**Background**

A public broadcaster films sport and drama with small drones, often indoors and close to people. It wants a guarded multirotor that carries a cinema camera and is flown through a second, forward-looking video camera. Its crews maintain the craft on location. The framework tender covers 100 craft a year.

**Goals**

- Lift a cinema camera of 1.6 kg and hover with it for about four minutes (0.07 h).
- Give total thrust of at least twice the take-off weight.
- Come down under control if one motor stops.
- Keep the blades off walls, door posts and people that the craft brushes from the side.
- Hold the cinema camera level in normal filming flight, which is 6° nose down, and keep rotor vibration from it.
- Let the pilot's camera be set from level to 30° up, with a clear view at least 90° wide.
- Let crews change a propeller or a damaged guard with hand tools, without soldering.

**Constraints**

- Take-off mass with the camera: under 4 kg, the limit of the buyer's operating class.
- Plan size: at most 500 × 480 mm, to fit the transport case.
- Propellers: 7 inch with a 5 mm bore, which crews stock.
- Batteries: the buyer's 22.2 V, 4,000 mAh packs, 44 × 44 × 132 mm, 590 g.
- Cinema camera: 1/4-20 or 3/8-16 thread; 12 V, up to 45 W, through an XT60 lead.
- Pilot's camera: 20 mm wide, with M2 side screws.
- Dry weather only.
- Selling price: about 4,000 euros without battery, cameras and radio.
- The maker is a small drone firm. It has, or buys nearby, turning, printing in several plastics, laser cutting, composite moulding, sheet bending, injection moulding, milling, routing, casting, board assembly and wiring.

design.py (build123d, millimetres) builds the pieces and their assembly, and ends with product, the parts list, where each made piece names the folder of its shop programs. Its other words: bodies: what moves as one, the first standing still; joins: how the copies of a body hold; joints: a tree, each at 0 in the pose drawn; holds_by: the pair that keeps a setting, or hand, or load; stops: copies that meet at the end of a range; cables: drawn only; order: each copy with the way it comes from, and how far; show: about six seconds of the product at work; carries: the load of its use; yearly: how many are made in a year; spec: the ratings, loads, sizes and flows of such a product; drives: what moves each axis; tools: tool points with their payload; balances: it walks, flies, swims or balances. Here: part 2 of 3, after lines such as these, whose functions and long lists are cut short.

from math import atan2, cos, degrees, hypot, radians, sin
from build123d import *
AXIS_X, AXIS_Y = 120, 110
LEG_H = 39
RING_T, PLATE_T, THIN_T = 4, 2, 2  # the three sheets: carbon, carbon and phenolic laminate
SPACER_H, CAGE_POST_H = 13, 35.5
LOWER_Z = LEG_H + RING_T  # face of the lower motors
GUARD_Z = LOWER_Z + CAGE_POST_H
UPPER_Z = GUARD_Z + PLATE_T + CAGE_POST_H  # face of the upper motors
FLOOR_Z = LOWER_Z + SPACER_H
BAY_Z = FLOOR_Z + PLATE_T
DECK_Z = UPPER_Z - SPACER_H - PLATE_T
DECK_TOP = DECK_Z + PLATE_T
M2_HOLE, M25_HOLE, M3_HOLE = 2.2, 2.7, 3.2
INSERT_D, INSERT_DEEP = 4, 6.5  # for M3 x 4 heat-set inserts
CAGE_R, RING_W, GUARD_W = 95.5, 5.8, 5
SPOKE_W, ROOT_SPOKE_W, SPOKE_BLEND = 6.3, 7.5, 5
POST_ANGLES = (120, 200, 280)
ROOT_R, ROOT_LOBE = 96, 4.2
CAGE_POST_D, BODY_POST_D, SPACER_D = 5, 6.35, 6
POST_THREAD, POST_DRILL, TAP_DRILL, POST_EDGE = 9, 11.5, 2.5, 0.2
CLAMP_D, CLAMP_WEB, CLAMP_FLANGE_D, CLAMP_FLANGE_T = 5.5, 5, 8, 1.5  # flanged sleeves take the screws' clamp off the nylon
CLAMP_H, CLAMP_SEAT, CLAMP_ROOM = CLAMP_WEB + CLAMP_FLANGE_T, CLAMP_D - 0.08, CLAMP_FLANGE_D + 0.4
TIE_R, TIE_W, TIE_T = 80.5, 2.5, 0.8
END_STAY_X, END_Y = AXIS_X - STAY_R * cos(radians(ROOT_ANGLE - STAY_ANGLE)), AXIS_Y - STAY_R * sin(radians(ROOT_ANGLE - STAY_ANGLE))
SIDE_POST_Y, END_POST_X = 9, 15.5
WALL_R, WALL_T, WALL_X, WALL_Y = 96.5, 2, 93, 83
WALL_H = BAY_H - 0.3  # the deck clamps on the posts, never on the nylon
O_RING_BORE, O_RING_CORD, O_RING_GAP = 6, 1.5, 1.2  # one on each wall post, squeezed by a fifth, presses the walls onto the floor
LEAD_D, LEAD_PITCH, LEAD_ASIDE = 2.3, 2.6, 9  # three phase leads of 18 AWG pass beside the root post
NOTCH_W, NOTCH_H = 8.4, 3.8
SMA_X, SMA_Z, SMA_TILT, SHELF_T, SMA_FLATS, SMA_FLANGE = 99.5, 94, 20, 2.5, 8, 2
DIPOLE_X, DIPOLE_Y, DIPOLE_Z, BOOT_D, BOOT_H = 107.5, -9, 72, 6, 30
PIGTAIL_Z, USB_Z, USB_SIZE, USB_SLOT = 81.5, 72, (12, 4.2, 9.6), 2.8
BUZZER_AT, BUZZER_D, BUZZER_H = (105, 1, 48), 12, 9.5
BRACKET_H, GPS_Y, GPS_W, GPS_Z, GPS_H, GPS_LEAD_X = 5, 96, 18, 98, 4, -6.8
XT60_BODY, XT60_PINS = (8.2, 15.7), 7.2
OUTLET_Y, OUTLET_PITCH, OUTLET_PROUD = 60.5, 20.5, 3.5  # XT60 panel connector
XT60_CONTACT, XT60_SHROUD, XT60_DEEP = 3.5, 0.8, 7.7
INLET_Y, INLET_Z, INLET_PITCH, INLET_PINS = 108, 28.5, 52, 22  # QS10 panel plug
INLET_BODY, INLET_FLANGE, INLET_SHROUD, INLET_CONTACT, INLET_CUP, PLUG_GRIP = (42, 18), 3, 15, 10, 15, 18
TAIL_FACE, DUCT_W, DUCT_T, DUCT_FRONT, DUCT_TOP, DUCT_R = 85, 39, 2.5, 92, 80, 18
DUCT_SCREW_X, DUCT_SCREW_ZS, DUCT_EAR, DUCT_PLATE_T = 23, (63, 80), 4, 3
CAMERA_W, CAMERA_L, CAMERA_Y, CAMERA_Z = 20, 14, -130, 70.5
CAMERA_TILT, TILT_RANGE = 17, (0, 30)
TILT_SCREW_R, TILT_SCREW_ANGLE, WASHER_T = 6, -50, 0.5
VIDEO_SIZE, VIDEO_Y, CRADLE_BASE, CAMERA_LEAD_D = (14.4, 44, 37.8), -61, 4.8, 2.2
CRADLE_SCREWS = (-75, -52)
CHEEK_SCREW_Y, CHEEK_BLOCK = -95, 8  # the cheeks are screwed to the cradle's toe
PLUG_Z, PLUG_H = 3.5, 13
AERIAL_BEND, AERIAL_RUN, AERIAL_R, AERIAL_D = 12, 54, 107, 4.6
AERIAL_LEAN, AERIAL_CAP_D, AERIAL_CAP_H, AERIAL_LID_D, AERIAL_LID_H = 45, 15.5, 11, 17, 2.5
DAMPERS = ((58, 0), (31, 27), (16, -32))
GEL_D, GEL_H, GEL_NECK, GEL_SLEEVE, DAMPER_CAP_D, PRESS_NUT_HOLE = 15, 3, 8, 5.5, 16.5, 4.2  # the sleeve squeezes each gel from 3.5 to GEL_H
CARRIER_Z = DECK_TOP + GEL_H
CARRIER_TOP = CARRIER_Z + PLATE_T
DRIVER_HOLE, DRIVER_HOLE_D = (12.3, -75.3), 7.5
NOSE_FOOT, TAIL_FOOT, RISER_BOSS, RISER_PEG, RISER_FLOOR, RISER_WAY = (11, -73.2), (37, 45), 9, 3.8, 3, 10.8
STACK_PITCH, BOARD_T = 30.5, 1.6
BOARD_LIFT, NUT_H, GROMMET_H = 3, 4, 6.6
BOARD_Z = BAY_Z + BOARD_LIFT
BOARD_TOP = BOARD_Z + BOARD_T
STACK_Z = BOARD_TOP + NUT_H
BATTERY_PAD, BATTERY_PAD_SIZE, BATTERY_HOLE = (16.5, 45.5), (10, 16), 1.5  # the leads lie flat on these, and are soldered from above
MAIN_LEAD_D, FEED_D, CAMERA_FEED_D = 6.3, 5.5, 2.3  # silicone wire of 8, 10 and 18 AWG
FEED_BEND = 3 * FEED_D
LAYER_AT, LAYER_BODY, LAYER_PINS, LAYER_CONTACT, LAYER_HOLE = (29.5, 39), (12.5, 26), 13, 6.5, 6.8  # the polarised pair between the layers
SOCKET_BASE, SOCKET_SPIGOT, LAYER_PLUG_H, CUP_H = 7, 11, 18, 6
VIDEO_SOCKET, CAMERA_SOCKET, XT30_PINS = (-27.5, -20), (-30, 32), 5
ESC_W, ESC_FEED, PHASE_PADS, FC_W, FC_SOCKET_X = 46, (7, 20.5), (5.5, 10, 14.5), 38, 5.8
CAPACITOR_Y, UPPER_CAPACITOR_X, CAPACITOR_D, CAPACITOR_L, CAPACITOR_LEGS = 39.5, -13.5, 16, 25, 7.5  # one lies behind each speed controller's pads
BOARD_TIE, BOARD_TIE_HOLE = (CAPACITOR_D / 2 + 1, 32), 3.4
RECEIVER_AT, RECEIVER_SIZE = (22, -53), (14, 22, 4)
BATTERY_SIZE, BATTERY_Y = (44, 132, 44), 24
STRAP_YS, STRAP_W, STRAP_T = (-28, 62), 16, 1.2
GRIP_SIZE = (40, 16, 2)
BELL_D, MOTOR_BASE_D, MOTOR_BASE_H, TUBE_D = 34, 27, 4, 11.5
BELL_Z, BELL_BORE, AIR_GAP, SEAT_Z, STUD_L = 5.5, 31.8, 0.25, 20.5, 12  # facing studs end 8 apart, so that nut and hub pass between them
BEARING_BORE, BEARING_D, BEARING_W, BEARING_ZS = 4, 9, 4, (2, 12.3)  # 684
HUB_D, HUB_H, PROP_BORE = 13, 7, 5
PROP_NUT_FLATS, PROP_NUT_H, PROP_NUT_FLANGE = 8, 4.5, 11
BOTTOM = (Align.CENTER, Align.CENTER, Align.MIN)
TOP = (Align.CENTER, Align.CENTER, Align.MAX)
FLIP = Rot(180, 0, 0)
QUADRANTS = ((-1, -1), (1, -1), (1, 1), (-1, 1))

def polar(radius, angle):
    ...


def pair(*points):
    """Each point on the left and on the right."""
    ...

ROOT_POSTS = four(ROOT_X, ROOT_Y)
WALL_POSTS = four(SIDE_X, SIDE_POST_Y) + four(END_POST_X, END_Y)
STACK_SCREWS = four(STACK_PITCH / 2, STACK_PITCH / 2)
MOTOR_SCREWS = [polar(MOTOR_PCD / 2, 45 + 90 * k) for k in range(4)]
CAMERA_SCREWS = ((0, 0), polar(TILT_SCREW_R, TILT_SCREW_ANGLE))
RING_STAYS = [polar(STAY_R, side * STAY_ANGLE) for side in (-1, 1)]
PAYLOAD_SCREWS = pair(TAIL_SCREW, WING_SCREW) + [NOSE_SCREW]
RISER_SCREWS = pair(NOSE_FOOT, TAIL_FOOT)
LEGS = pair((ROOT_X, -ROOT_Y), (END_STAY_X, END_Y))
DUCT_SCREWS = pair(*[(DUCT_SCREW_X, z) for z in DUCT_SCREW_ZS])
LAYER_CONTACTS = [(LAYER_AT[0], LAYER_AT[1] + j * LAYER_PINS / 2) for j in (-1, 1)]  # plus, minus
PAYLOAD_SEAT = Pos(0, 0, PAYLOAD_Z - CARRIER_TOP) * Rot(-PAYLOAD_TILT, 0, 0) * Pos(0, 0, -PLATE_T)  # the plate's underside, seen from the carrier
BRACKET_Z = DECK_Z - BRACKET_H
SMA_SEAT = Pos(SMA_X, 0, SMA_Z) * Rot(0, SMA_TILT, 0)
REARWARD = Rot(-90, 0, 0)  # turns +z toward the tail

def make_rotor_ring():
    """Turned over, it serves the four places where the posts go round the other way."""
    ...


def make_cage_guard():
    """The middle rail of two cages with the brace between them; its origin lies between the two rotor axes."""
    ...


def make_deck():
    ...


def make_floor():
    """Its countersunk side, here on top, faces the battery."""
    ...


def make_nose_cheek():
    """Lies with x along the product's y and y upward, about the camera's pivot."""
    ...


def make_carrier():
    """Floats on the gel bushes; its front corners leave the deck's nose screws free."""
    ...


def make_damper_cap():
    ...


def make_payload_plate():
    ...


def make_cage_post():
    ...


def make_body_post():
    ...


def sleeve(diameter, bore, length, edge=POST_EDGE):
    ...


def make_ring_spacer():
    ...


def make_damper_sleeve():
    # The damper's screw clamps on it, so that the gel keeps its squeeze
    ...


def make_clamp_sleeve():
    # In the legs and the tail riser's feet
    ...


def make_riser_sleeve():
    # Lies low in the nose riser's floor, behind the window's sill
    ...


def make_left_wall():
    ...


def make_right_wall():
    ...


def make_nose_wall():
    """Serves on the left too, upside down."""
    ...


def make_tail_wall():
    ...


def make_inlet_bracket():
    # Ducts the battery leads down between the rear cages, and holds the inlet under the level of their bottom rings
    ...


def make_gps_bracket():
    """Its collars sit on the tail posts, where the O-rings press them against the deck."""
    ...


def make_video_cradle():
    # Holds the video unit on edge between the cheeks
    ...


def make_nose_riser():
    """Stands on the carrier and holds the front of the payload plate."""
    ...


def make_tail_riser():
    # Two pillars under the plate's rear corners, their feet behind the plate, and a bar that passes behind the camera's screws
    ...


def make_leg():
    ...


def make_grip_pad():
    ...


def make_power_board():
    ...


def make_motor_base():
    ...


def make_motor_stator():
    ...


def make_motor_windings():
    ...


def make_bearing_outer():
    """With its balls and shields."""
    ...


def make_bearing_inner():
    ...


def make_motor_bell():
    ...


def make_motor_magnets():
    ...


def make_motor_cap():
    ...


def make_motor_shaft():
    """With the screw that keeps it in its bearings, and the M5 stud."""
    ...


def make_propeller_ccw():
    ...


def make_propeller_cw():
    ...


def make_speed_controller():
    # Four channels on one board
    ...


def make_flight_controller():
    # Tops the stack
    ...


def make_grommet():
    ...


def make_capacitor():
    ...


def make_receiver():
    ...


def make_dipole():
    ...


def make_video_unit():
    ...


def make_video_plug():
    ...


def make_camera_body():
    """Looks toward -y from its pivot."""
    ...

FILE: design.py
def make_camera_lens():
    with BuildPart() as lens:
        with BuildSketch():
            rear = -CAMERA_L / 2
            with BuildLine():
                rim = Polyline((0, rear), (8.5, rear), (8.5, rear - 4), (10.8, rear - 4.6), (10.8, rear - 8.4), (10.2, rear - 9), (7.6, rear - 9),
                               (7.3, rear - 8), (6.4, rear - 8), (6.2, rear - 8.8), (4.2, rear - 8.8), (3.8, rear - 8))
                RadiusArc(rim @ 1, (0, rear - 8.9), 8.5)
                Line((0, rear - 8.9), rim @ 0)
            make_face()
        revolve(axis=Axis.Y)
    return lens.part


def make_sma_jack():
    """Its flange lies under the shelf."""
    with BuildPart() as jack:
        with BuildSketch(Plane.XY.offset(-SHELF_T)):
            RegularPolygon(SMA_FLATS / 2, 6, major_radius=False)
        extrude(amount=-SMA_FLANGE)
        with Locations((0, 0, -SHELF_T)):
            Cylinder(6.35 / 2, 11, align=BOTTOM)
            Cylinder(1.5, 5.5, align=TOP)
    return jack.part


def hexagon(flats, height, bore):
    with BuildPart() as nut:
        with BuildSketch():
            RegularPolygon(flats / 2, 6, major_radius=False)
        extrude(amount=height)
        with BuildSketch(Plane.XZ):
            Polygon((0, 0), (flats / 2, 0), (flats * 0.6, flats * 0.06), (flats * 0.6, height - flats * 0.06), (flats / 2, height), (0, height), align=None)
        revolve(axis=Axis.Z, mode=Mode.INTERSECT)
        Hole(bore / 2)
    return nut.part


def make_sma_nut():
    return hexagon(SMA_FLATS, 1.8, 6.35)


def make_antenna_plug():
    with BuildPart() as plug:
        with Locations((0, 0, PLUG_Z)):
            add(hexagon(SMA_FLATS, 8, 6.35))
        with Locations((0, 0, PLUG_Z + 5)):
            Cylinder(3.4, PLUG_H - 5, align=BOTTOM)
    return plug.part


def aerial_parts():
    """From the plug the lead leans outward, runs straight and sweeps up until its cap stands level."""
    lean = AERIAL_LEAN - SMA_TILT
    start = Pos(0, 0, PLUG_Z + PLUG_H)
    knee_end = start * Pos(AERIAL_BEND, 0, 0) * Rot(0, lean, 0) * Pos(-AERIAL_BEND, 0, 0)
    run_end = knee_end * Pos(0, 0, AERIAL_RUN)
    tip = run_end * Pos(-AERIAL_R, 0, 0) * Rot(0, -AERIAL_LEAN, 0) * Pos(AERIAL_R, 0, 0)
    return start, knee_end, run_end, tip


def make_antenna_lead():
    start, knee_end, run_end, tip = aerial_parts()
    with BuildPart() as lead:
        with BuildSketch(start):
            Circle(4.2)
        revolve(axis=Axis((start * Pos(AERIAL_BEND, 0, 0)).position, (0, 1, 0)), revolution_arc=AERIAL_LEAN - SMA_TILT)
        with Locations(knee_end):  # shrink sleeve, then the bare lead
            Cylinder(4.2, 6, align=BOTTOM)
            with Locations((0, 0, 6)):
                Cone(4.2, 3.1, 3, align=BOTTOM)
            Cylinder(3.1, 22, align=BOTTOM)
            Cylinder(AERIAL_D / 2, AERIAL_RUN, align=BOTTOM)
        with BuildSketch(run_end):
            Circle(AERIAL_D / 2)
        revolve(axis=Axis((run_end * Pos(-AERIAL_R, 0, 0)).position, (0, -1, 0)), revolution_arc=AERIAL_LEAN)
        with Locations(tip):
            Cylinder(AERIAL_D / 2, 2, align=BOTTOM)
            with Locations((0, 0, 2)):
                Cylinder(AERIAL_CAP_D / 2 - 0.8, AERIAL_CAP_H - 3.5, align=BOTTOM)  # the radiator
    return lead.part


def make_antenna_cap():
    with BuildPart() as cap:
        Cylinder(AERIAL_CAP_D / 2, AERIAL_CAP_H, align=BOTTOM)
        fillet(cap.edges().group_by(Axis.Z)[0], 1.5)
        with Locations((0, 0, AERIAL_CAP_H)):
            Cylinder(AERIAL_LID_D / 2, AERIAL_LID_H, align=TOP)
        fillet(cap.edges().group_by(Axis.Z)[-1], 1)
        Cylinder(AERIAL_D / 2 + 1.5, 1.5, align=TOP)  # collar round the lead
        with Locations((0, 0, AERIAL_CAP_H)):
            Cylinder(1.2, 0.3, align=BOTTOM)
        Cylinder(AERIAL_D / 2 + 0.05, 4, mode=Mode.SUBTRACT)
        with Locations((0, 0, 2)):
            Cylinder(AERIAL_CAP_D / 2 - 0.8, AERIAL_CAP_H - 3, align=BOTTOM, mode=Mode.SUBTRACT)
    return cap.part


def make_gps_module():
    with BuildPart() as module:
        Box(GPS_W - 2, GPS_W - 2, GPS_H - 1, align=BOTTOM)
        with Locations((0, 0, GPS_H - 1)):
            Box(GPS_W, GPS_W, 1, align=BOTTOM)
    return module.part


def make_gps_patch():
    with BuildPart() as patch:
        Box(15.5, 15.5, 4.5, align=BOTTOM)
        chamfer(patch.edges().filter_by(Axis.Z), 0.8)
        with Locations((0, 0, 4.5)):
            Box(12, 12, 0.1, align=BOTTOM)
            with Locations((-1.2, 0)):
                Cylinder(0.9, 0.5, align=BOTTOM)
    return patch.part


def make_buzzer():
    with BuildPart() as buzzer:
        Cylinder(BUZZER_D / 2, BUZZER_H, align=BOTTOM)
        fillet(buzzer.edges().group_by(Axis.Z)[-1], 1.5)
        with Locations((0, 0, BUZZER_H)):
            Hole(1, 2)
    return buzzer.part


def make_usb_socket():
    length, width, height = USB_SIZE
    with BuildPart() as socket:
        Box(length, width, height, align=(Align.MAX, Align.CENTER, Align.CENTER))
        with BuildSketch(Plane.YZ):
            SlotOverall(8.4, 2.6, rotation=90)  # USB-C
            Rectangle(0.7, 6.7, mode=Mode.SUBTRACT)
        extrude(amount=-6.2, mode=Mode.SUBTRACT)
    return socket.part


def keyed_plan(body, inset):
    """A two-pole connector's section; the two bevels at its minus end, toward -y, key it."""
    with BuildSketch() as plan:
        Rectangle(body[0] - 2 * inset, body[1] - 2 * inset)
        chamfer(plan.vertices().group_by(Axis.Y)[0], 0.3 * body[0] - 0.6 * inset)
    return plan.sketch


def make_outlet():
    """XT60 panel connector, whose shroud takes the spigot of the camera lead's XT60; its flange lies under the deck."""
    rim = PLATE_T + OUTLET_PROUD
    with BuildPart() as outlet:
        with BuildSketch():
            SlotOverall(OUTLET_PITCH + 7, XT60_BODY[0] + 1, rotation=90)
        extrude(amount=-3)
        with BuildSketch(Plane.XY.offset(-8)):
            RectangleRounded(*XT60_BODY, 1.2)
        extrude(amount=8 + rim)
        extrude(Pos(0, 0, rim - XT60_DEEP) * keyed_plan(XT60_BODY, XT60_SHROUD), amount=XT60_DEEP, mode=Mode.SUBTRACT)
        with GridLocations(0, XT60_PINS, 1, 2):
            with Locations((0, 0, rim - 1)):
                Cylinder(XT60_CONTACT / 2, XT60_DEEP, align=TOP)
            with Locations((0, 0, -8)):
                Cylinder(2, 3.5, align=TOP)
        with GridLocations(0, OUTLET_PITCH, 1, 2):
            Hole(2.5 / 2)
    return outlet.part


def make_layer_socket():
    # Upright on the power board; its tails end 1 below the board, 2 clear of the floor
    with BuildPart() as socket:
        extrude(keyed_plan(LAYER_BODY, 0), amount=SOCKET_BASE)
        extrude(keyed_plan(LAYER_BODY, 1.3), amount=SOCKET_BASE + SOCKET_SPIGOT)
        chamfer(socket.edges().group_by(Axis.Z)[-1], 0.5)
        with GridLocations(0, LAYER_PINS, 1, 2):
            Cylinder(LAYER_CONTACT / 2, BOARD_T + 1, align=TOP)
            with Locations((0, 0, SOCKET_BASE)):
                Cylinder(LAYER_CONTACT / 2, SOCKET_SPIGOT, align=BOTTOM, mode=Mode.SUBTRACT)
    return socket.part


def make_layer_plug():
    # On the upper speed controller's leads
    with BuildPart() as plug:
        extrude(keyed_plan(LAYER_BODY, 0), amount=LAYER_PLUG_H)
        extrude(keyed_plan(LAYER_BODY, 1.2), amount=SOCKET_SPIGOT + 0.2, mode=Mode.SUBTRACT)
        with GridLocations(0, LAYER_PINS, 1, 2):
            with Locations((0, 0, 1)):
                Cylinder(LAYER_CONTACT / 2, LAYER_PLUG_H + CUP_H - 1, align=BOTTOM)
    return plug.part


def make_inlet():
    # QS10 panel plug, along y, with its flange on z = 0 and its sleeved solder cups below
    body = INLET_BODY[::-1]
    with BuildPart() as inlet:
        with BuildSketch():
            RectangleRounded(body[0], INLET_PITCH + 2 * DUCT_EAR, 5)
        extrude(amount=INLET_FLANGE)
        extrude(keyed_plan(body, 0), amount=INLET_FLANGE + INLET_SHROUD)
        extrude(Pos(0, 0, INLET_FLANGE) * keyed_plan(body, 1.5), amount=INLET_SHROUD, mode=Mode.SUBTRACT)
        with GridLocations(0, INLET_PINS, 1, 2):
            Cylinder(INLET_CONTACT / 2, INLET_FLANGE + INLET_SHROUD - 1.5, align=BOTTOM)
            Cylinder(INLET_CONTACT / 2, INLET_CUP, align=TOP)
        with GridLocations(0, INLET_PITCH, 1, 2):
            Hole(M3_HOLE / 2)
    return inlet.part


def make_battery_plug():
    # QS10-S on the battery's leads, in the inlet's coordinates
    body, mouth = INLET_BODY[::-1], INLET_FLANGE + INLET_SHROUD
    with BuildPart() as plug:
        extrude(Pos(0, 0, INLET_FLANGE + 0.2) * keyed_plan(body, 1.6), amount=INLET_SHROUD)
        chamfer(plug.edges().group_by(Axis.Z)[0], 0.6)
        with GridLocations(0, INLET_PINS, 1, 2):
            Hole(INLET_CONTACT / 2)
        extrude(Pos(0, 0, mouth) * keyed_plan(body, 0), amount=PLUG_GRIP)
        with Locations([(0, j * body[1] / 2, mouth + PLUG_GRIP * k / 5) for j in (-1, 1) for k in range(1, 5)]):
            Box(body[0], 1.6, 1.6, mode=Mode.SUBTRACT)  # finger grooves
    return plug.part


def make_battery():
    with BuildPart() as pack:
        Box(*BATTERY_SIZE, align=TOP)
        fillet(pack.edges(), 3)
    return pack.part


# ================================================================ bought: straps, ties and dampers
def make_battery_strap():
    """Runs round the battery and over the floor; its origin is on the floor's top."""
    width, height = BATTERY_SIZE[0], BATTERY_SIZE[2] + GRIP_SIZE[2] + PLATE_T
    with BuildPart() as strap:
        with BuildSketch(Plane.XZ):
            with Locations((0, -height / 2)):
                RectangleRounded(width + 2 * STRAP_T, height + 2 * STRAP_T, STRAP_T + 0.4)
                Rectangle(width, height, mode=Mode.SUBTRACT)
            with Locations((width / 2 + 1.5 * STRAP_T, -height / 2 - PLATE_T)):
                Rectangle(STRAP_T, BATTERY_SIZE[2] - 10)  # hook-and-loop lap, on the battery's side
        extrude(amount=STRAP_W / 2, both=True)
    return strap.part


def make_spoke_tie():
    height = RING_T + LEAD_D + 0.3
    with BuildPart() as tie:
        with BuildSketch(Plane.YZ):
            with Locations((0, height / 2 - RING_T)):
                RectangleRounded(ROOT_SPOKE_W + 2 * TIE_T, height + 2 * TIE_T, TIE_T + 0.2)
                Rectangle(ROOT_SPOKE_W, height, mode=Mode.SUBTRACT)
        extrude(amount=TIE_W / 2, both=True)
        with Locations((0, 0, -RING_T - 0.2)):
            Box(4.5, 4.5, 3.8, align=TOP)
            with Locations((0, 0, -3.8)):
                Box(TIE_W + 0.4, 1.6, 3, mode=Mode.SUBTRACT)
    return tie.part


def can_tie(thickness):
    """Runs round a capacitor and through the plate that it lies on; its origin is on the can's axis."""
    radius = CAPACITOR_D / 2
    with BuildPart() as tie:
        with BuildSketch(Plane.XZ):
            for grow, mode in ((TIE_T, Mode.ADD), (0, Mode.SUBTRACT)):
                Circle(radius + grow, mode=mode)
                Rectangle(2 * (radius + grow), radius + thickness + grow, align=(Align.CENTER, Align.MAX), mode=mode)
        extrude(amount=TIE_W / 2, both=True)
        with Locations((0, 0, radius + 0.2)):
            Box(4.5, 4.5, 3.6, align=BOTTOM)
    return tie.part


def make_capacitor_tie():
    return can_tie(PLATE_T)


def make_board_tie():
    return can_tie(BOARD_T)


def make_o_ring():
    with BuildPart() as ring:
        Torus((O_RING_BORE + O_RING_CORD) / 2, O_RING_CORD / 2)
    return ring.part


def make_lower_gel():
    with BuildPart() as bush:
        Cylinder(GEL_D / 2, GEL_H, align=BOTTOM)
        fillet(bush.edges().filter_by(GeomType.CIRCLE), 0.8)
        Cylinder(GEL_NECK / 2, GEL_H + PLATE_T, align=BOTTOM)
        Hole(GEL_SLEEVE / 2)
    return bush.part


def make_upper_gel():
    with BuildPart() as bush:
        Cylinder(GEL_D / 2, GEL_H, align=BOTTOM)
        fillet(bush.edges().filter_by(GeomType.CIRCLE), 0.8)
        Hole(GEL_SLEEVE / 2)
    return bush.part


# ================================================================ bought: fasteners
def screw(size, length, head, key):
    """head: its outline from the shank outward and up, as (radius, z)."""
    with BuildPart() as bolt:
        with BuildSketch(Plane.XZ):
            Polygon((0, -length), (size * 0.38, -length), (size / 2, size * 0.12 - length), *head, (0, head[-1][1]), align=None)
        revolve(axis=Axis.Z)
        with BuildSketch(Plane.XY.offset(head[-1][1])):
            RegularPolygon(key / 2, 6, major_radius=False)
        extrude(amount=-0.4 * size, mode=Mode.SUBTRACT)
    return bolt.part


def make_button_screw(length):
    """ISO 7380 M3."""
    with BuildPart() as bolt:
        with BuildSketch(Plane.XZ):
            with BuildLine():
                shank = Polyline((1.3, 1.65), (0, 1.65), (0, -length), (1.15, -length), (1.5, 0.35 - length), (1.5, 0), (2.85, 0), (2.85, 0.25))
                RadiusArc(shank @ 1, shank @ 0, -3.4)
            make_face()
        revolve(axis=Axis.Z)
        with BuildSketch(Plane.XY.offset(1.65)):
            RegularPolygon(1, 6, major_radius=False)
        extrude(amount=-1.1, mode=Mode.SUBTRACT)
    return bolt.part


def make_cap_screw(size, length):
    """ISO 4762."""
    head, key = {2: (3.8, 1.5), 2.5: (4.5, 2), 3: (5.5, 2.5)}[size]
    return screw(size, length, ((size / 2, 0), (head / 2, 0), (head / 2, 0.9 * size), (head / 2 - 0.08 * size, size)), key)


def make_sunk_screw(length):
    """ISO 10642 M3."""
    return screw(3, length, ((1.5, -1.86), (3.36, 0)), 2)


def lock_nut_body(size, flats, body, height):
    with BuildPart() as nut:
        Cylinder(0.47 * flats, height, align=BOTTOM)
        fillet(nut.edges().group_by(Axis.Z)[-1], 0.08 * flats)
        add(hexagon(flats, body, size))
        Hole(size / 2)
    return nut.part


def make_lock_nut():
    """ISO 10511 M3."""
    return lock_nut_body(3, 5.5, 2.4, NUT_H)


def make_propeller_nut():
    """Low flanged lock nut M5; an open spanner reaches it from the side."""
    with BuildPart() as nut:
        add(lock_nut_body(PROP_BORE, PROP_NUT_FLATS, PROP_NUT_H - 1, PROP_NUT_H))
        Cylinder(PROP_NUT_FLANGE / 2, 0.8, align=BOTTOM)
        Hole(PROP_BORE / 2)
    return nut.part


def make_wave_washer():
    """DIN 137 M2, as it lies pressed."""
    with BuildPart() as washer:
        Cylinder(5 / 2, WASHER_T, align=BOTTOM)
        Hole(M2_HOLE / 2)
    return washer.part


def make_press_nut():
    with BuildPart() as nut:
        Cylinder(6.3 / 2, 1.5, align=BOTTOM)
        Cylinder(PRESS_NUT_HOLE / 2, 0.9, align=TOP)
        Hole(3 / 2)
    return nut.part


def make_insert():
    with BuildPart() as insert:
        Cylinder(INSERT_D / 2, 4, align=TOP)
        Hole(3 / 2)
    return insert.part


# ================================================================ places
# The rotors are numbered 1 to 4 below and 5 to 8 above, each layer from the front left round to the rear left.
ROTORS = [(i, j, up) for up in (1, -1) for i, j in QUADRANTS]  # up: the way the motor's shaft points
BLADE_ANGLES = (67, 72, 105, 79, 11, 9, 116, 67)
SPINS = [i * j * up for i, j, up in ROTORS]  # 1: anticlockwise from above
MOTORS = [Pos(i * AXIS_X, j * AXIS_Y, LOWER_Z if up > 0 else UPPER_Z) * Rot(0, 0, degrees(atan2(-j, -i))) * Rot(90 - 90 * up, 0, 0) for i, j, up in ROTORS]
PROPELLERS = [Pos(i * AXIS_X, j * AXIS_Y, LOWER_Z + SEAT_Z if up > 0 else UPPER_Z - SEAT_Z - HUB_H) * Rot(0, 0, angle) for (i, j, up), angle in zip(ROTORS, BLADE_ANGLES)]
RINGS = [motor * (FLIP if i < 0 else Pos(0, 0, -RING_T)) for motor, (i, j, up) in zip(MOTORS, ROTORS)]
CAGE_POSTS = [motor * Pos(*polar(CAGE_R, i * angle)) for motor, (i, j, up) in zip(MOTORS, ROTORS) for angle in POST_ANGLES]
STAY_PLACES = [motor * Pos(*spot) for motor in MOTORS for spot in RING_STAYS]
ROOT_PLACES = [motor * Pos(ROOT_R, 0) for motor in MOTORS]
BOLTED_STAYS = [place for place in STAY_PLACES if place.position.Z > GUARD_Z or place.position.Y < END_Y - 1]  # the other two carry the rear legs
LEG_CLAMPS = [Pos(x, y, LEG_H - CLAMP_H) for x, y in LEGS]
NOSE_CLAMPS = [Pos(x, y, CARRIER_TOP + RISER_FLOOR + CLAMP_FLANGE_T) * FLIP for x, y in pair(NOSE_FOOT)]
TAIL_CLAMPS = [Pos(x, y, CARRIER_TOP + CLAMP_H) * FLIP for x, y in pair(TAIL_FOOT)]
CHEEK_CLAMPS = [Pos(i * CAMERA_W / 2, CHEEK_SCREW_Y, BAY_Z + CHEEK_BLOCK / 2) * Rot(0, i * 90, 0) for i in (-1, 1)]
DUCT_CLAMPS = [Pos(x, TAIL_FACE, z) * REARWARD for x, z in DUCT_SCREWS]
INLET_CLAMPS = [Pos(x, INLET_Y, z) * REARWARD for x, z in pair((INLET_PITCH / 2, INLET_Z))]
OUTSIDE = Pos(0, 0, -RING_T) * FLIP  # from a ring's inner face to its outer one
SIDES = (Rot(0, 0, 180), Rot(0, 0, 0))  # left, right
CAMERA = Pos(0, CAMERA_Y, CAMERA_Z) * Rot(-CAMERA_TILT, 0, 0)
CAMERA_CLAMPS = [CAMERA * Pos(i * (CAMERA_W / 2 + THIN_T), *spot) * Rot(0, i * 90, 0) for i in (-1, 1) for spot in CAMERA_SCREWS]
PAYLOAD = Pos(0, 0, CARRIER_TOP) * PAYLOAD_SEAT
INLET = Pos(0, INLET_Y, INLET_Z) * REARWARD * Rot(0, 0, -90)
GROMMETS = [Pos(0, 0, STACK_Z), Pos(0, 0, STACK_Z + GROMMET_H), Pos(0, 0, DECK_Z) * Rot(0, 180, 0)]  # two boards stand on the floor, the third hangs under the deck
LOWER_ESC, FC, UPPER_ESC = [place * Pos(0, 0, (GROMMET_H - BOARD_T) / 2) for place in GROMMETS]
LAYER_SOCKET = Pos(*LAYER_AT, BOARD_TOP) * Rot(0, 0, 180)
CAPACITORS = (Pos(0, CAPACITOR_Y, BOARD_TOP + CAPACITOR_D / 2), Pos(UPPER_CAPACITOR_X, CAPACITOR_Y, DECK_Z - CAPACITOR_D / 2) * Rot(0, 180, 0))
VIDEO_Z = BAY_Z + CRADLE_BASE
VIDEO_PLUG = (0, VIDEO_Y - VIDEO_SIZE[1] / 2, VIDEO_Z + 15)

if __name__ == "__main__":
    ring, guard, cheek, damper_cap = make_rotor_ring(), make_cage_guard(), make_nose_cheek(), make_damper_cap()

    cage_post, body_post, spacer = make_cage_post(), make_body_post(), make_ring_spacer()
    nose_wall, leg, grip_pad = make_nose_wall(), make_leg(), make_grip_pad()
    base, stator, windings, outer_ring, inner_ring = make_motor_base(), make_motor_stator(), make_motor_windings(), make_bearing_outer(), make_bearing_inner()
    bell, magnets, motor_cap, shaft = make_motor_bell(), make_motor_magnets(), make_motor_cap(), make_motor_shaft()
    ccw, cw, esc, grommet, capacitor = make_propeller_ccw(), make_propeller_cw(), make_speed_controller(), make_grommet(), make_capacitor()
    jack, sma_nut, plug, lead, antenna_cap, dipole = make_sma_jack(), make_sma_nut(), make_antenna_plug(), make_antenna_lead(), make_antenna_cap(), make_dipole()
    strap, spoke_tie, o_ring, clamp_sleeve, riser_sleeve = make_battery_strap(), make_spoke_tie(), make_o_ring(), make_clamp_sleeve(), make_riser_sleeve()
    lower_gel, upper_gel, gel_sleeve = make_lower_gel(), make_upper_gel(), make_damper_sleeve()
    board_spacer = sleeve(SPACER_D, M3_HOLE, BOARD_LIFT)
    m3 = {length: make_button_screw(length) for length in (6, 8, 10, 25, 30)}
    camera_screw, outlet_screw, damper_screw = make_cap_screw(2, 6), make_cap_screw(2.5, 6), make_cap_screw(3, 16)
    sunk = {length: make_sunk_screw(length) for length in (8, 10, 16, 30)}
    lock_nut, prop_nut, press_nut, insert, washer = make_lock_nut(), make_propeller_nut(), make_press_nut(), make_insert(), make_wave_washer()
    assembly = Compound(children=[
        Pos(0, 0, BAY_Z) * Rot(0, 180, 0) * make_floor(),  # Floor-1
        Pos(0, 0, DECK_Z) * make_deck(),  # Deck-1
        *[place * ring for place in RINGS],  # Rotor ring
        *[side * Pos(AXIS_X, 0, GUARD_Z) * guard for side in SIDES],  # Cage guard
        *[place * cage_post for place in CAGE_POSTS],  # Cage post
        *[place * OUTSIDE * m3[10] for place in CAGE_POSTS],  # Ring screw
        *[place * Pos(0, 0, CAGE_POST_H + PLATE_T) * m3[10] for place in CAGE_POSTS],  # Guard screw
        *[place * spacer for place in STAY_PLACES + ROOT_PLACES],  # Ring spacer
        *[place * Pos(0, 0, SPACER_H + PLATE_T) * m3[25] for place in BOLTED_STAYS],  # Stay screw
        *[place * OUTSIDE * lock_nut for place in BOLTED_STAYS],  # Stay nut
        *[Pos(x, y, BAY_Z) * lock_nut for x, y in LEGS[2:]],  # Stay nut
        *[Pos(x, y, BAY_Z) * body_post for x, y in ROOT_POSTS + WALL_POSTS],  # Body post
        *[place * OUTSIDE * m3[25] for place in ROOT_PLACES[2:]],  # Root screw
        *[Pos(x, y, 0) * leg for x, y in LEGS],  # Leg
        *[place * clamp_sleeve for place in LEG_CLAMPS + TAIL_CLAMPS],  # Clamp sleeve
        *[place * FLIP * m3[30] for place in LEG_CLAMPS],  # Leg screw
        *[Pos(x, y, FLOOR_Z) * FLIP * sunk[10] for x, y in WALL_POSTS],  # Floor screw
        *[Pos(x, y, DECK_TOP) * m3[10] for x, y in WALL_POSTS if y > -END_Y],  # Deck screw
        *[Pos(x, y, DECK_TOP) * m3[10] for x, y in pair((END_POST_X, -END_Y))],  # Nose screw
        Pos(0, 0, BAY_Z) * SIDES[0] * make_left_wall(),  # Left wall-1
        Pos(0, 0, BAY_Z) * make_right_wall(),  # Right wall-1
        *[place * nose_wall for place in (Pos(0, 0, BAY_Z + WALL_H) * Rot(0, 180, 0), Pos(0, 0, BAY_Z))],  # Nose wall
        Pos(0, 0, BAY_Z) * make_tail_wall(),  # Tail wall-1
        *[Pos(x, y, (BRACKET_Z if y > END_Y - 1 else DECK_Z) - O_RING_GAP / 2) * o_ring for x, y in WALL_POSTS],  # Wall cushion
        *[motor * base for motor in MOTORS],  # Motor base
        *[motor * stator for motor in MOTORS],  # Motor stator
        *[motor * windings for motor in MOTORS],  # Motor windings
        *[motor * Pos(0, 0, z) * outer_ring for motor in MOTORS for z in BEARING_ZS],  # Bearing outer ring
        *[motor * Pos(0, 0, z) * inner_ring for motor in MOTORS for z in BEARING_ZS],  # Bearing inner ring
        *[motor * shaft for motor in MOTORS],  # Motor shaft
        *[motor * bell for motor in MOTORS],  # Motor bell
        *[motor * magnets for motor in MOTORS],  # Motor magnets
        *[motor * motor_cap for motor in MOTORS],  # Motor cap
        *[motor * Pos(x, y) * OUTSIDE * m3[8] for motor in MOTORS for x, y in MOTOR_SCREWS],  # Motor screw
        *[place * ccw for place, spin in zip(PROPELLERS, SPINS) if spin > 0],  # Propeller CCW
        *[place * cw for place, spin in zip(PROPELLERS, SPINS) if spin < 0],  # Propeller CW
        *[motor * Pos(0, 0, SEAT_Z + HUB_H) * prop_nut for motor in MOTORS],  # Propeller nut
        *[motor * Pos(TIE_R, 0, 0) * spoke_tie for motor in MOTORS],  # Spoke tie
        *[Pos(x, CAMERA_Y, CAMERA_Z) * Plane.YZ.location * cheek for x in (-CAMERA_W / 2 - THIN_T, CAMERA_W / 2)],  # Nose cheek
        CAMERA * make_camera_body(),  # Camera body-1
        CAMERA * make_camera_lens(),  # Camera lens-1
        *[place * washer for place in CAMERA_CLAMPS],  # Camera washer
        *[place * Pos(0, 0, WASHER_T) * camera_screw for place in CAMERA_CLAMPS],  # Camera screw
        Pos(0, VIDEO_Y, BAY_Z) * make_video_cradle(),  # Video cradle-1
        *[Pos(0, y, FLOOR_Z) * FLIP * m3[6] for y in CRADLE_SCREWS],  # Cradle screw
        *[place * Pos(0, 0, THIN_T) * m3[6] for place in CHEEK_CLAMPS],  # Cheek screw
        Pos(0, VIDEO_Y, VIDEO_Z) * make_video_unit(),  # Video unit-1
        Pos(VIDEO_PLUG) * make_video_plug(),  # Video plug-1
        *[side * SMA_SEAT * jack for side in SIDES],  # SMA jack
        *[side * SMA_SEAT * sma_nut for side in SIDES],  # SMA nut
        *[side * SMA_SEAT * plug for side in SIDES],  # Antenna plug
        *[side * SMA_SEAT * lead for side in SIDES],  # Antenna lead
        *[side * SMA_SEAT * aerial_parts()[-1] * antenna_cap for side in SIDES],  # Antenna cap
        *[Pos(i * DIPOLE_X, DIPOLE_Y, DIPOLE_Z) * dipole for i in (-1, 1)],  # Receiver dipole
        Pos(*RECEIVER_AT, BAY_Z) * make_receiver(),  # Receiver-1
        Pos(BUZZER_AT) * Rot(0, 90, 0) * make_buzzer(),  # Buzzer-1
        SIDES[0] * Pos(WALL_X + 0.5, 0, USB_Z) * make_usb_socket(),  # USB socket-1
        Pos(0, 0, BRACKET_Z) * make_gps_bracket(),  # GPS bracket-1
        Pos(0, GPS_Y, GPS_Z) * make_gps_module(),  # GPS module-1
        Pos(0, GPS_Y, GPS_Z + GPS_H) * make_gps_patch(),  # GPS patch-1
        *[Pos(x, y, FLOOR_Z) * FLIP * sunk[30] for x, y in STACK_SCREWS],  # Stack screw
        *[Pos(x, y, BAY_Z) * board_spacer for x, y in STACK_SCREWS],  # Board spacer
        Pos(0, 0, BOARD_Z) * make_power_board(),  # Power board-1
        *[Pos(x, y, BOARD_TOP) * lock_nut for x, y in STACK_SCREWS],  # Board nut
        LAYER_SOCKET * make_layer_socket(),  # Layer socket-1
        LAYER_SOCKET * Pos(0, 0, SOCKET_BASE) * make_layer_plug(),  # Layer plug-1
        *[place * esc for place in (LOWER_ESC, UPPER_ESC)],  # Speed controller
        FC * make_flight_controller(),  # Flight controller-1
        *[place * Pos(x, y) * grommet for place in GROMMETS for x, y in STACK_SCREWS],  # Grommet
        *[Pos(x, y, DECK_TOP) * sunk[16] for x, y in STACK_SCREWS],  # Hanger screw
        *[place * Pos(x, y, GROMMET_H) * lock_nut for place in GROMMETS[1:] for x, y in STACK_SCREWS],  # Stack nut
        *[place * REARWARD * capacitor for place in CAPACITORS],  # Capacitor
        CAPACITORS[0] * Pos(0, BOARD_TIE[1] - CAPACITOR_Y, 0) * make_board_tie(),  # Board tie-1
        CAPACITORS[1] * make_capacitor_tie(),  # Capacitor tie-1
        Pos(0, 0, 0) * make_inlet_bracket(),  # Inlet bracket-1
        *[place * Pos(0, 0, DUCT_PLATE_T) * m3[8] for place in DUCT_CLAMPS],  # Bracket screw
        INLET * make_inlet(),  # Battery inlet-1
        *[place * Pos(0, 0, INLET_FLANGE) * m3[8] for place in INLET_CLAMPS],  # Inlet screw
        Pos(0, OUTLET_Y, DECK_Z) * make_outlet(),  # Camera outlet-1
        *[Pos(0, OUTLET_Y + j * OUTLET_PITCH / 2, DECK_TOP) * outlet_screw for j in (-1, 1)],  # Outlet screw
        *[Pos(x, y, DECK_Z) * FLIP * press_nut for x, y in pair(*DAMPERS)],  # Press nut
        *[Pos(x, y, CARRIER_Z) * FLIP * press_nut for x, y in RISER_SCREWS],  # Press nut
        *[Pos(x, y, DECK_TOP) * lower_gel for x, y in pair(*DAMPERS)],  # Lower gel bush
        *[Pos(x, y, DECK_TOP) * gel_sleeve for x, y in pair(*DAMPERS)],  # Damper sleeve
        Pos(0, 0, CARRIER_Z) * make_carrier(),  # Carrier-1
        *[Pos(x, y, CARRIER_TOP) * upper_gel for x, y in pair(*DAMPERS)],  # Upper gel bush
        *[Pos(x, y, CARRIER_TOP + GEL_H) * damper_cap for x, y in pair(*DAMPERS)],  # Damper cap
        *[Pos(x, y, CARRIER_TOP + GEL_H + THIN_T) * damper_screw for x, y in pair(*DAMPERS)],  # Damper screw
        Pos(0, 0, CARRIER_TOP) * make_nose_riser(),  # Nose riser-1
        Pos(0, 0, CARRIER_TOP) * make_tail_riser(),  # Tail riser-1
        *[PAYLOAD * Pos(x, y) * insert for x, y in PAYLOAD_SCREWS],  # Insert
        *[Pos(0, y, BAY_Z) * FLIP * insert for y in CRADLE_SCREWS],  # Insert
        *[place * insert for place in CHEEK_CLAMPS + DUCT_CLAMPS + INLET_CLAMPS],  # Insert
        *[place * riser_sleeve for place in NOSE_CLAMPS],  # Riser sleeve
        *[place * FLIP * sunk[8] for place in NOSE_CLAMPS],  # Riser screw
        *[place * FLIP * m3[10] for place in TAIL_CLAMPS],  # Foot screw
        PAYLOAD * make_payload_plate(),  # Payload plate-1
        *[PAYLOAD * Pos(x, y, PLATE_T) * sunk[8] for x, y in PAYLOAD_SCREWS],  # Payload screw
        *[Pos(0, y, FLOOR_Z - GRIP_SIZE[2]) * grip_pad for y in STRAP_YS],  # Grip pad
        Pos(0, BATTERY_Y, FLOOR_Z - GRIP_SIZE[2]) * make_battery(),  # Battery-1
        INLET * make_battery_plug(),  # Battery plug-1
        *[Pos(0, y, BAY_Z) * strap for y in STRAP_YS],  # Battery strap
    ])


# ================================================================ electrics
#     The pack gives 480 A, through 8 AWG and the anti-spark QS10 (180 A, peak 400 A). There it splits into two pairs of 10 AWG, of 80 A and peak 160 A each:
#     one to the lower speed controller's pads, one over the power board and the 200 A layer plug to the upper one's. Three seconds of peak warm the leads by 22 K at most.
#     Each controller has a capacitor on its pads, and the board has a spike absorber. The rail has no fuse, which would drop the craft:
#     the flight controller watches the pack's voltage and sounds the buzzer, and the pack is charged and balanced off the craft.
#     The radio's arming switch and failsafe stop the motors. The QS10 cuts all power; it is gripped from behind, under the bottom rings, 28 below the lower blades' tips.
#   9 V, 1.5 A: regulator on the power board behind a 3 A fuse, for the video unit and through it the nose camera.
#   12 V, 5 A: regulator on the power board with a 5 A fuse on each side, then an XT30 (15 A) and 18 AWG to the XT60 outlet, for a cinema camera of up to 45 W.
#   5 V, 2 A: the flight controller's own regulator, fed by both harnesses, for receiver, GPS and buzzer.
# Motors 1 to 4 hang on the lower speed controller and 5 to 8 on the upper one (65 A a channel, motors 40 A at most), three phase leads each.
# They have no brake or encoder: the controllers brake them electrically and sense their back voltage.
# Only plugs join the lid to the rest: the layer plug, the upper harness and the outlet's XT30, each with slack for a lift of 90 mm.
RED, BLACK, WHITE, GREY = "red rubber", "black rubber", "white rubber", "grey rubber"
UP, DOWN, FORWARD, BACK = (0, 0, 1), (0, 0, -1), (0, -1, 0), (0, 1, 0)
SERIAL, CORE_D = (RED, BLACK, WHITE, GREY), 0.9  # 5 V, ground, send and receive
FC_SOCKETS = FC.position.Z + BOARD_T + 1.5
VIDEO_REAR, FC_EDGE = VIDEO_Y + VIDEO_SIZE[1] / 2, FC_W / 2


def station(point, way, place=Location(), body="frame"):
    at = (place * Pos(point)).position
    heading = ((place * Pos(Vector(point) + Vector(way))).position - at).normalized()
    return [body, [round(v, 2) for v in at], [round(v, 3) for v in heading]]


def cable(d, finish, *stations):
    return {"d": d, "finish": finish, "through": [station(*s) for s in stations]}


def cores(finishes, *stations):
    """Wires of 28 AWG side by side."""
    across = []
    for _, way in stations:
        across.append(across[-1] if way == DOWN else Vector(way).cross(Vector(UP)).normalized())
    return [cable(CORE_D, finish, *[(Vector(point) + aside * CORE_D * (n - (len(finishes) - 1) / 2), way) for (point, way), aside in zip(stations, across)])
            for n, finish in enumerate(finishes)]


def phase_lead(k, n):
    """Lead n of motor k: along the root spoke, up past the plate's edge, through the wall and onto its pad."""
    (i, j, up), motor = ROTORS[k], MOTORS[k]
    side, offset = i * j * up, (1 - n) * LEAD_PITCH
    low, high, bend = LEAD_D / 2 + 0.1, SPACER_H + PLATE_T + NOTCH_H / 2, 7
    run = hypot(LEAD_ASIDE, high - low)
    aside, rise = LEAD_ASIDE / run, (high - low) / run
    climb = lambda x, s: (x, side * (offset + s * aside), low + s * rise)
    ahead, across = (1, 0, 0), (0, side * aside, rise)
    pad = (i * (ESC_W / 2 - 2), j * PHASE_PADS[n], (LOWER_ESC if up > 0 else UPPER_ESC).position.Z + up * (BOARD_T + 0.1 + LEAD_D / 2))
    return cable(LEAD_D, BLACK, (climb(MOTOR_BASE_D / 2, 0), ahead, motor), (climb(TIE_R - 0.5, 0), ahead, motor),
                 (climb(TIE_R - 0.5 + bend, bend), across, motor), (climb(TIE_R - 0.5 + bend, run - bend), across, motor),
                 (climb(TIE_R - 0.5 + 2 * bend, run), ahead, motor), (climb(WALL_R + WALL_T + 1.5, run), ahead, motor),
                 (pad, (-i, 0, 0)))


def on_arc(centre, radius, angle, z, hand):
    """The station on a level arc; hand: 1 anticlockwise from above."""
    (x, y), (dx, dy) = polar(radius, angle), polar(1, angle + 90 * hand)
    return (centre[0] + x, centre[1] + y, z), (dx, dy, 0)


def battery_lead(i, finish):
    """From the pack's rear right corner, wide of the plug's grip, and round into the plug's back."""
    bend, outer = 3 * MAIN_LEAD_D, (1 - i) / 2 * (MAIN_LEAD_D + 0.4)
    plug_end, z = INLET_Y + INLET_FLANGE + INLET_SHROUD + PLUG_GRIP, INLET_Z + 4
    side_x, turn_y = INLET_PINS / 2 + 2 * bend + outer, plug_end + bend + outer
    return cable(MAIN_LEAD_D, finish, ((BATTERY_SIZE[0] / 2 - 1, BATTERY_Y + BATTERY_SIZE[1] / 2 - 3, z - outer), (1, 0.3, 0)), ((side_x - 15, 91, z - outer), (1, 0.35, 0)),
                 ((side_x, 112, z - outer / 2), (0, 1, 0.15)), ((side_x, plug_end, z), BACK), ((side_x - bend - outer, turn_y, z), (-1, 0, 0)),
                 ((i * INLET_PINS / 2, plug_end, INLET_Z), (0, -1, -0.15)))


def inlet_lead(i, finish, row, *inside):
    """From the inlet's cup up the bracket and through the tail wall, in the lower row (0) or the upper one (1), to the stations inside."""
    z, bend = inside[-1][0][2], FEED_BEND + row * (FEED_D + 0.3)
    return cable(FEED_D, finish, ((i * INLET_PINS / 2, END_Y + bend, INLET_Z + INLET_CONTACT / 2), UP), ((i * 8, END_Y + bend, z - bend), (-0.15 * i, 0, 1)), ((i * 6, END_Y, z), FORWARD), *inside)


def layer_lead(i, finish):
    """From the upper speed controller's pad to the layer plug; plus and minus lie side by side, with their slack in the bay's right wing."""
    z, first, second = BOARD_TOP + SOCKET_BASE + LAYER_PLUG_H + CUP_H / 2 + 0.5, (14.5, 5), (14.5 + 2 * FEED_BEND + FEED_D, 5)
    turn, loop = FEED_BEND + (1 + i) / 2 * FEED_D, FEED_BEND + (1 - i) / 2 * FEED_D
    x, y = LAYER_CONTACTS[i < 0]
    return cable(FEED_D, finish, ((i * ESC_FEED[0], ESC_FEED[1] + 1, BOARD_T + 0.1 + FEED_D / 2), (-1, 0.32 + 0.13 * i, 0.2), UPPER_ESC),
                 on_arc(first, turn, 65 + 15 * i, z, -1), on_arc(first, turn, 0, z, -1), *[on_arc(second, loop, angle, z, 1) for angle in (270, 0, 60)],
                 ((x + LAYER_CONTACT / 2, y, z), (-1, 0.45 - 0.2 * i, 0)))


def outlet_lead(i, finish):
    """From the XT30 to the deck's outlet, with its slack in the bay's left wing."""
    (x, y), z, centre, radius = CAMERA_SOCKET, 89 - i * CAMERA_FEED_D / 2, (-58, 4), 11
    pin_y, outlet_y = y - i * XT30_PINS / 2, OUTLET_Y + i * XT60_PINS / 2
    return cable(CAMERA_FEED_D, finish, ((x, pin_y, BOARD_TOP + 14), UP), ((x - 5, pin_y - 7, z - 3), (-0.5, -0.85, 0.1)),
                 *[on_arc(centre, radius, angle, z + rise, -1) for angle, rise in ((320, -2), (230, -1), (130, 2))],
                 ((-32, 48, z + 2), (0.6, 0.8, 0)), ((-12, outlet_y, DECK_Z - 10), (1, 0.1, 0)), ((-2, outlet_y, DECK_Z - 10), (1, 0, 0)))


def capacitor_leg(finish, can, spot, board, pad_x):
    """Sleeved, and straight from the can to the speed controller's pad."""
    start, end = (can * Pos(spot[0], -CAPACITOR_L / 2, spot[1])).position, (board * Pos(pad_x, ESC_FEED[1] + 1.5, BOARD_T + 0.7)).position
    return cable(1.2, finish, (start, end - start), (end, end - start))


def supply_leads(i, finish):
    """i: 1 for plus, -1 for minus."""
    pad_z, feed_z, beside = BOARD_TOP + FEED_D / 2, LOWER_ESC.position.Z + BOARD_T + 0.1 + FEED_D / 2, (CAPACITOR_D + FEED_D) / 2 + 1
    return [
        battery_lead(i, finish),
        inlet_lead(i, finish, 0, ((i * BATTERY_PAD[0], BATTERY_PAD[1] + 5, pad_z), FORWARD), ((i * BATTERY_PAD[0], BATTERY_PAD[1], pad_z), FORWARD)),
        inlet_lead(i, finish, 1, ((i * beside, CAPACITOR_Y + CAPACITOR_L / 2, feed_z), FORWARD), ((i * beside, BOARD_TIE[1], feed_z), FORWARD),
                   ((i * (ESC_FEED[0] + 1), ESC_FEED[1], feed_z), (-0.6 * i, -1, 0))),
        layer_lead(i, finish), outlet_lead(i, finish),
        capacitor_leg(finish, CAPACITORS[0], (i * CAPACITOR_LEGS / 2, 0), LOWER_ESC, i * (ESC_FEED[0] - 2.8)),
        capacitor_leg(finish, CAPACITORS[1], (0, i * CAPACITOR_LEGS / 2), UPPER_ESC, i * ESC_FEED[0] + 2.8),
        cable(1.2, finish, ((VIDEO_SOCKET[0], VIDEO_SOCKET[1] + i, BOARD_TOP + 6), UP), ((-16, -29 + i, VIDEO_Z + 11), (1, -0.3, 0)), ((-3 + i, VIDEO_REAR, VIDEO_Z + 9), FORWARD)),
    ]


def upper_harness():
    """Its slack lies folded between the flight controller and the upper speed controller."""
    socket, turn = UPPER_ESC.position.Z - BOARD_T - 1.5, 3.5
    high, low = socket - 2 * turn, FC_SOCKETS + 2 * turn
    return cable(1, WHITE, ((0, -ESC_W / 2, socket), FORWARD), ((0, -ESC_W / 2 - turn, socket - turn), DOWN), ((0, -ESC_W / 2, high), BACK), ((-8, 8, high), BACK),
                 ((-4.5, 11.5, high), (1, 0, 0)), ((-1, 8, high - 1), FORWARD), ((-1, -8, low), FORWARD), ((2.4, -11.4, low), (1, 0, 0)), ((FC_SOCKET_X, -8, low), BACK),
                 ((FC_SOCKET_X, FC_EDGE, low), BACK), ((FC_SOCKET_X, FC_EDGE + turn, low - turn), DOWN), ((FC_SOCKET_X, FC_EDGE, FC_SOCKETS), FORWARD))


def aerial_leads(i):
    """The video pigtail and the receiver's lead on side i."""
    seat, wall = SIDES[i > 0] * SMA_SEAT, i * (WALL_X - WALL_T)
    start = (RECEIVER_AT[0] + 3 * i, RECEIVER_AT[1] + RECEIVER_SIZE[1] / 2, BAY_Z + 2)
    return [
        cable(1.3, BLACK, ((3.5 * i, VIDEO_REAR, VIDEO_Z + 22), BACK), ((12 * i, -32, VIDEO_Z + 22), (i, 0, 0)), ((40 * i, -8, VIDEO_Z + 21), (i, 0.8, 0)),
              ((wall - 10 * i, 0.5, PIGTAIL_Z + 0.5), (i, 0, 0)), ((wall, 0.5, PIGTAIL_Z + 0.5), (i, 0, 0)), ((0, 0, -SHELF_T - 5.5), UP, seat)),
        cable(1, GREY, (start, BACK), ((start[0] + 3 * i, -35, BAY_Z + 9), (0.5 * i, 0.3, 1)), ((34 * i, -30, PIGTAIL_Z - 3), (i, 0.4, 0)), ((wall - 16 * i, -1.5, PIGTAIL_Z - 1), (i, 0, 0)),
              ((wall + 4 * i, -1.5, PIGTAIL_Z - 1), (i, 0, 0)), ((i * (DIPOLE_X - 2.4), DIPOLE_Y + 1.8, PIGTAIL_Z), (i, -0.8, 0))),
    ]


cables = [
    *[phase_lead(k, n) for k in range(8) for n in range(3)],
    *supply_leads(1, RED), *supply_leads(-1, BLACK), *aerial_leads(-1), *aerial_leads(1),
    # flat harnesses of eight cores, drawn at their thickness: battery voltage, ground, four motor signals, current and telemetry
    cable(1, WHITE, ((0, -ESC_W / 2, FC_SOCKETS - GROMMET_H), FORWARD), ((0, -(ESC_W + GROMMET_H) / 2, FC_SOCKETS - GROMMET_H / 2), UP),
          ((0, -ESC_W / 2, FC_SOCKETS), BACK), ((0, -FC_EDGE, FC_SOCKETS), BACK)),
    upper_harness(),
    # flight controller to video unit, receiver, GPS, buzzer and USB socket
    cable(1, WHITE, ((-FC_EDGE, -7, FC_SOCKETS), (-1, 0, 0)), ((-28, -18, FC_SOCKETS), FORWARD), ((-14, -29, FC_SOCKETS), (1, -0.3, 0)), ((-4, VIDEO_REAR, VIDEO_Z + 13), FORWARD)),
    *cores(SERIAL, ((FC_EDGE, -6, FC_SOCKETS), (1, 0, 0)), ((29, -20, FC_SOCKETS - 2), (0, -1, -0.4)), ((RECEIVER_AT[0], -46, 76), (-0.2, -0.5, -1)),
           ((RECEIVER_AT[0], -48, BAY_Z + RECEIVER_SIZE[2]), DOWN)),
    *cores(SERIAL, ((-FC_SOCKET_X, FC_EDGE, FC_SOCKETS), BACK), ((GPS_LEAD_X, 30, 81.5), BACK), ((GPS_LEAD_X, 56, 82), (0, 1, 0.1)), ((-7.5, 69, 92), (0, 0.2, 1)),
           ((GPS_LEAD_X, END_Y - 4, GPS_Z + 1.3), BACK), ((GPS_LEAD_X, GPS_Y - GPS_W / 2 + 1, GPS_Z + 1.3), BACK)),
    *cores((RED, BLACK), ((FC_EDGE, 6, FC_SOCKETS), (1, 0, 0)), ((50, 5, FC_SOCKETS), (1, 0, 0)), ((72, 1, USB_Z + 6), (1, -0.1, -0.2)), ((WALL_X - 1, 0, USB_Z), (1, 0, -0.3)), ((WALL_X + 4.5, 1, 60), DOWN),
           ((BUZZER_AT[0] - 3, 1, BUZZER_AT[2]), (1, 0, 0)), (BUZZER_AT, (1, 0, 0))),
    cable(2.4, BLACK, ((-FC_EDGE, 3, FC_SOCKETS), (-1, 0, 0)), ((-60, 4, FC_SOCKETS), (-1, 0, 0)), ((USB_SIZE[0] - WALL_X + 3, 0, USB_Z), (-1, 0, 0)),
          ((USB_SIZE[0] - WALL_X - 0.5, 0, USB_Z), (-1, 0, 0))),
    # video unit to nose camera; its slack for the tilt hangs between the cheeks
    cable(CAMERA_LEAD_D, BLACK, (VIDEO_PLUG, FORWARD), ((0, VIDEO_PLUG[1] - 4, VIDEO_PLUG[2]), FORWARD), ((2, -100, BAY_Z + 14), (0.4, -1, -1.6)),
          ((6, -113, BAY_Z + 3.5), FORWARD), ((4, CAMERA_L / 2, -4), FORWARD, CAMERA, "nose camera")),
]

# ================================================================ product
CARBON, NYLON, ANODISED, STEEL = "#2e3032 plastic", "#33363b plastic", "black anodised", "blackened steel"
MOTOR = "brushless outrunner motor 2808, 1500 KV, 25.2 V 40 A, shaft 5"
NOSE_CAMERA, VIDEO_UNIT = "digital FPV camera, 20 mm wide, 5 V 1 W", "digital FPV video transmitter 9 V 7 W, two aerial ports"
ANTENNA, GPS = "5.8 GHz circularly polarised antenna, long, SMA", "GPS module 18 x 18 with ceramic patch, 5 V 0.2 W"
ROTOR_NAMES = [f"{'front' if j < 0 else 'rear'} {'left' if i < 0 else 'right'} {'lower' if up > 0 else 'upper'} rotor" for i, j, up in ROTORS]
PROPELLER_NAMES = [f"Propeller {'CCW' if spin > 0 else 'CW'}-{SPINS[:k + 1].count(spin)}" for k, spin in enumerate(SPINS)]
RING_NAMES = [f"Rotor ring-{k + 1}" for k in range(len(ROTORS))]


def copies(piece, first, last=None):
    return [f"{piece}-{n}" for n in range(first, (last or first) + 1)]


def share(piece, k, count=1):
    """The copies of a piece that belong to rotor k."""
    return copies(piece, k * count + 1, (k + 1) * count)


def made(name, material, finish, **more):
    return {name: {"folder": name.lower().replace(" ", "_"), "material": material, "finish": finish, **more}}


def bought(name, material, finish, grams, **more):
    return {"bought": name, "material": material, "finish": finish, "grams": grams, **more}


def thread(d, pitch, start, end, male=False):
    return {"male": male, "d": d, "pitch": pitch, "from": list(start), "to": list(end)}


def post_threads(length):
    return [thread(3, 0.5, (0, 0, 0), (0, 0, POST_THREAD)), thread(3, 0.5, (0, 0, length), (0, 0, length - POST_THREAD))]


def put(names, way, travel):
    return {"put": [names] if isinstance(names, str) else names, "from": [round(v, 4) for v in way], "travel": travel}


def way_of(place, way=UP):
    return tuple((place * Pos(way)).position - place.position)


def stator_parts(k):
    return share("Motor base", k) + share("Motor stator", k) + share("Motor windings", k) + share("Bearing outer ring", k, 2)


def bell_parts(k):
    return share("Motor shaft", k) + share("Motor bell", k) + share("Motor magnets", k) + share("Motor cap", k) + share("Bearing inner ring", k, 2)


def cage_half(k):
    """A ring with its motor and propeller."""
    up = ROTORS[k][2]
    inside, outside = (0, 0, up), (0, 0, -up)
    posts = [put(share("Cage post", k, 3), inside, 10), put(share("Ring screw", k, 3), outside, 15)] if up > 0 else []
    return {"group": f"ring {k + 1}", "steps": [
        {"put": [RING_NAMES[k]]}, put(stator_parts(k) + bell_parts(k), inside, 20), put(share("Motor screw", k, 4), outside, 12),
        {"put": share("Spoke tie", k), "in_place": "tied"}, put(PROPELLER_NAMES[k], inside, 20), put(share("Propeller nut", k), inside, 12), *posts]}


def side_group(n, wall):
    """A side wall with its aerial jack and dipole."""
    out, seat = (2 * n - 3, 0, 0), SIDES[n - 1] * SMA_SEAT
    return {"group": wall.lower(), "steps": [
        {"put": [f"{wall}-1"]}, put(f"SMA jack-{n}", way_of(seat, (1, 0, 0)), 16), put(f"SMA nut-{n}", way_of(seat), 12),
        put(f"Receiver dipole-{n}", UP, 55), put("Buzzer-1" if n == 2 else "USB socket-1", out, 16)]}


def on_grommets(board, k):
    return {"group": f"board {k + 1}", "steps": [{"put": [board]}, put(share("Grommet", k, 4), UP, 8)]}


def front_riser_screw(n):
    """It drops through the payload plate's driver hole, a little ahead of its seat."""
    (x, y), hole = RISER_SCREWS[n - 1], (PAYLOAD * Pos(*pair(DRIVER_HOLE)[n - 1], PLATE_T / 2)).position
    return {"put": [f"Riser screw-{n}"], "path": [[0, 0, 18], [round(0.9 * (hole.X - x), 2), round(0.9 * (hole.Y - y), 2), 0], [0, 0, 25]]}


order = [
    {"put": ["Floor-1"]}, put(copies("Grip pad", 1, 2), DOWN, 10),
    # The straps go through the bare floor and hang open until the battery comes; a worn one draws its successor through, hooked to its end
    {"put": copies("Battery strap", 1, 2), "in_place": "threaded"},
    put(copies("Stack screw", 1, 4), DOWN, 35), put(copies("Board spacer", 1, 4), UP, 32),
    {"group": "power", "steps": [{"put": ["Power board-1"]}, put("Layer socket-1", UP, 8), put("Capacitor-1", UP, 15), {"put": ["Board tie-1"], "in_place": "tied"}]},

    put("@power", UP, 32), put(copies("Board nut", 1, 4), UP, 28),
    on_grommets("Speed controller-1", 0), put("@board 1", UP, 25), on_grommets("Flight controller-1", 1), put("@board 2", UP, 25),
    put(copies("Stack nut", 1, 4), UP, 10), put("Receiver-1", UP, 10),
    {"group": "cradle", "steps": [{"put": ["Video cradle-1"]}, put(copies("Insert", 6, 7), DOWN, 8), put("Insert-8", (-1, 0, 0), 8), put("Insert-9", (1, 0, 0), 8)]},
    {"group": "nose", "steps": [{"put": ["Camera body-1", "Camera lens-1"]}, *[
        put(share(piece, k, count), (2 * k - 1, 0, 0), 10) for k in (0, 1) for piece, count in (("Nose cheek", 1), ("Camera washer", 2), ("Camera screw", 2))],
        put("@cradle", DOWN, 25), put("Cheek screw-1", (-1, 0, 0), 10), put("Cheek screw-2", (1, 0, 0), 10)]},
    put("@nose", UP, 50), put(copies("Cradle screw", 1, 2), DOWN, 12), put(["Video unit-1", "Video plug-1"], UP, 45),
    *[cage_half(k) for k in range(4)],
    put(copies("Stay screw", 1, 6), UP, 30), put(copies("Ring spacer", 1, 8) + copies("Ring spacer", 17, 20), DOWN, 28),
    *[{"put": [f"@ring {k + 1}"], "path": [[0, 0, -11], [40 * i, 40 * j, 0]]} for k, (i, j) in enumerate(QUADRANTS)],
    put(copies("Stay nut", 1, 6), DOWN, 10), put(copies("Body post", 1, 12), UP, 10), put(copies("Floor screw", 1, 8), DOWN, 15), put(copies("Root screw", 1, 2), DOWN, 30),
    *[step for n in range(1, 5) for step in ({"group": f"leg {n}", "steps": [{"put": [f"Leg-{n}"]}, put(f"Clamp sleeve-{n}", DOWN, 42)]}, put(f"@leg {n}", DOWN, 10))],
    put(copies("Leg screw", 1, 4), DOWN, 65), put(copies("Stay nut", 15, 16), UP, 7),
    put(copies("Nose wall", 1, 2), UP, 50),
    side_group(1, "Left wall"), put("@left wall", UP, 70), side_group(2, "Right wall"), put("@right wall", UP, 70),
    {"group": "tail", "steps": [{"put": ["Tail wall-1"]}, put(copies("Insert", 10, 13), BACK, 8)]}, put("@tail", UP, 50),
    # The inlet comes with its four leads soldered and sleeved. They go in through the tail wall, and are soldered to their pads from above while the bay is open
    {"group": "inlet", "steps": [{"put": ["Inlet bracket-1"]}, put(copies("Insert", 14, 15), BACK, 8), put("Battery inlet-1", BACK, 20), put(copies("Inlet screw", 1, 2), BACK, 12)]},
    put("@inlet", BACK, 90), put(copies("Bracket screw", 1, 4), BACK, 12),
    put(copies("Wall cushion", 1, 8), UP, 10), put("GPS bracket-1", UP, 10), put(["GPS module-1", "GPS patch-1"], UP, 10),
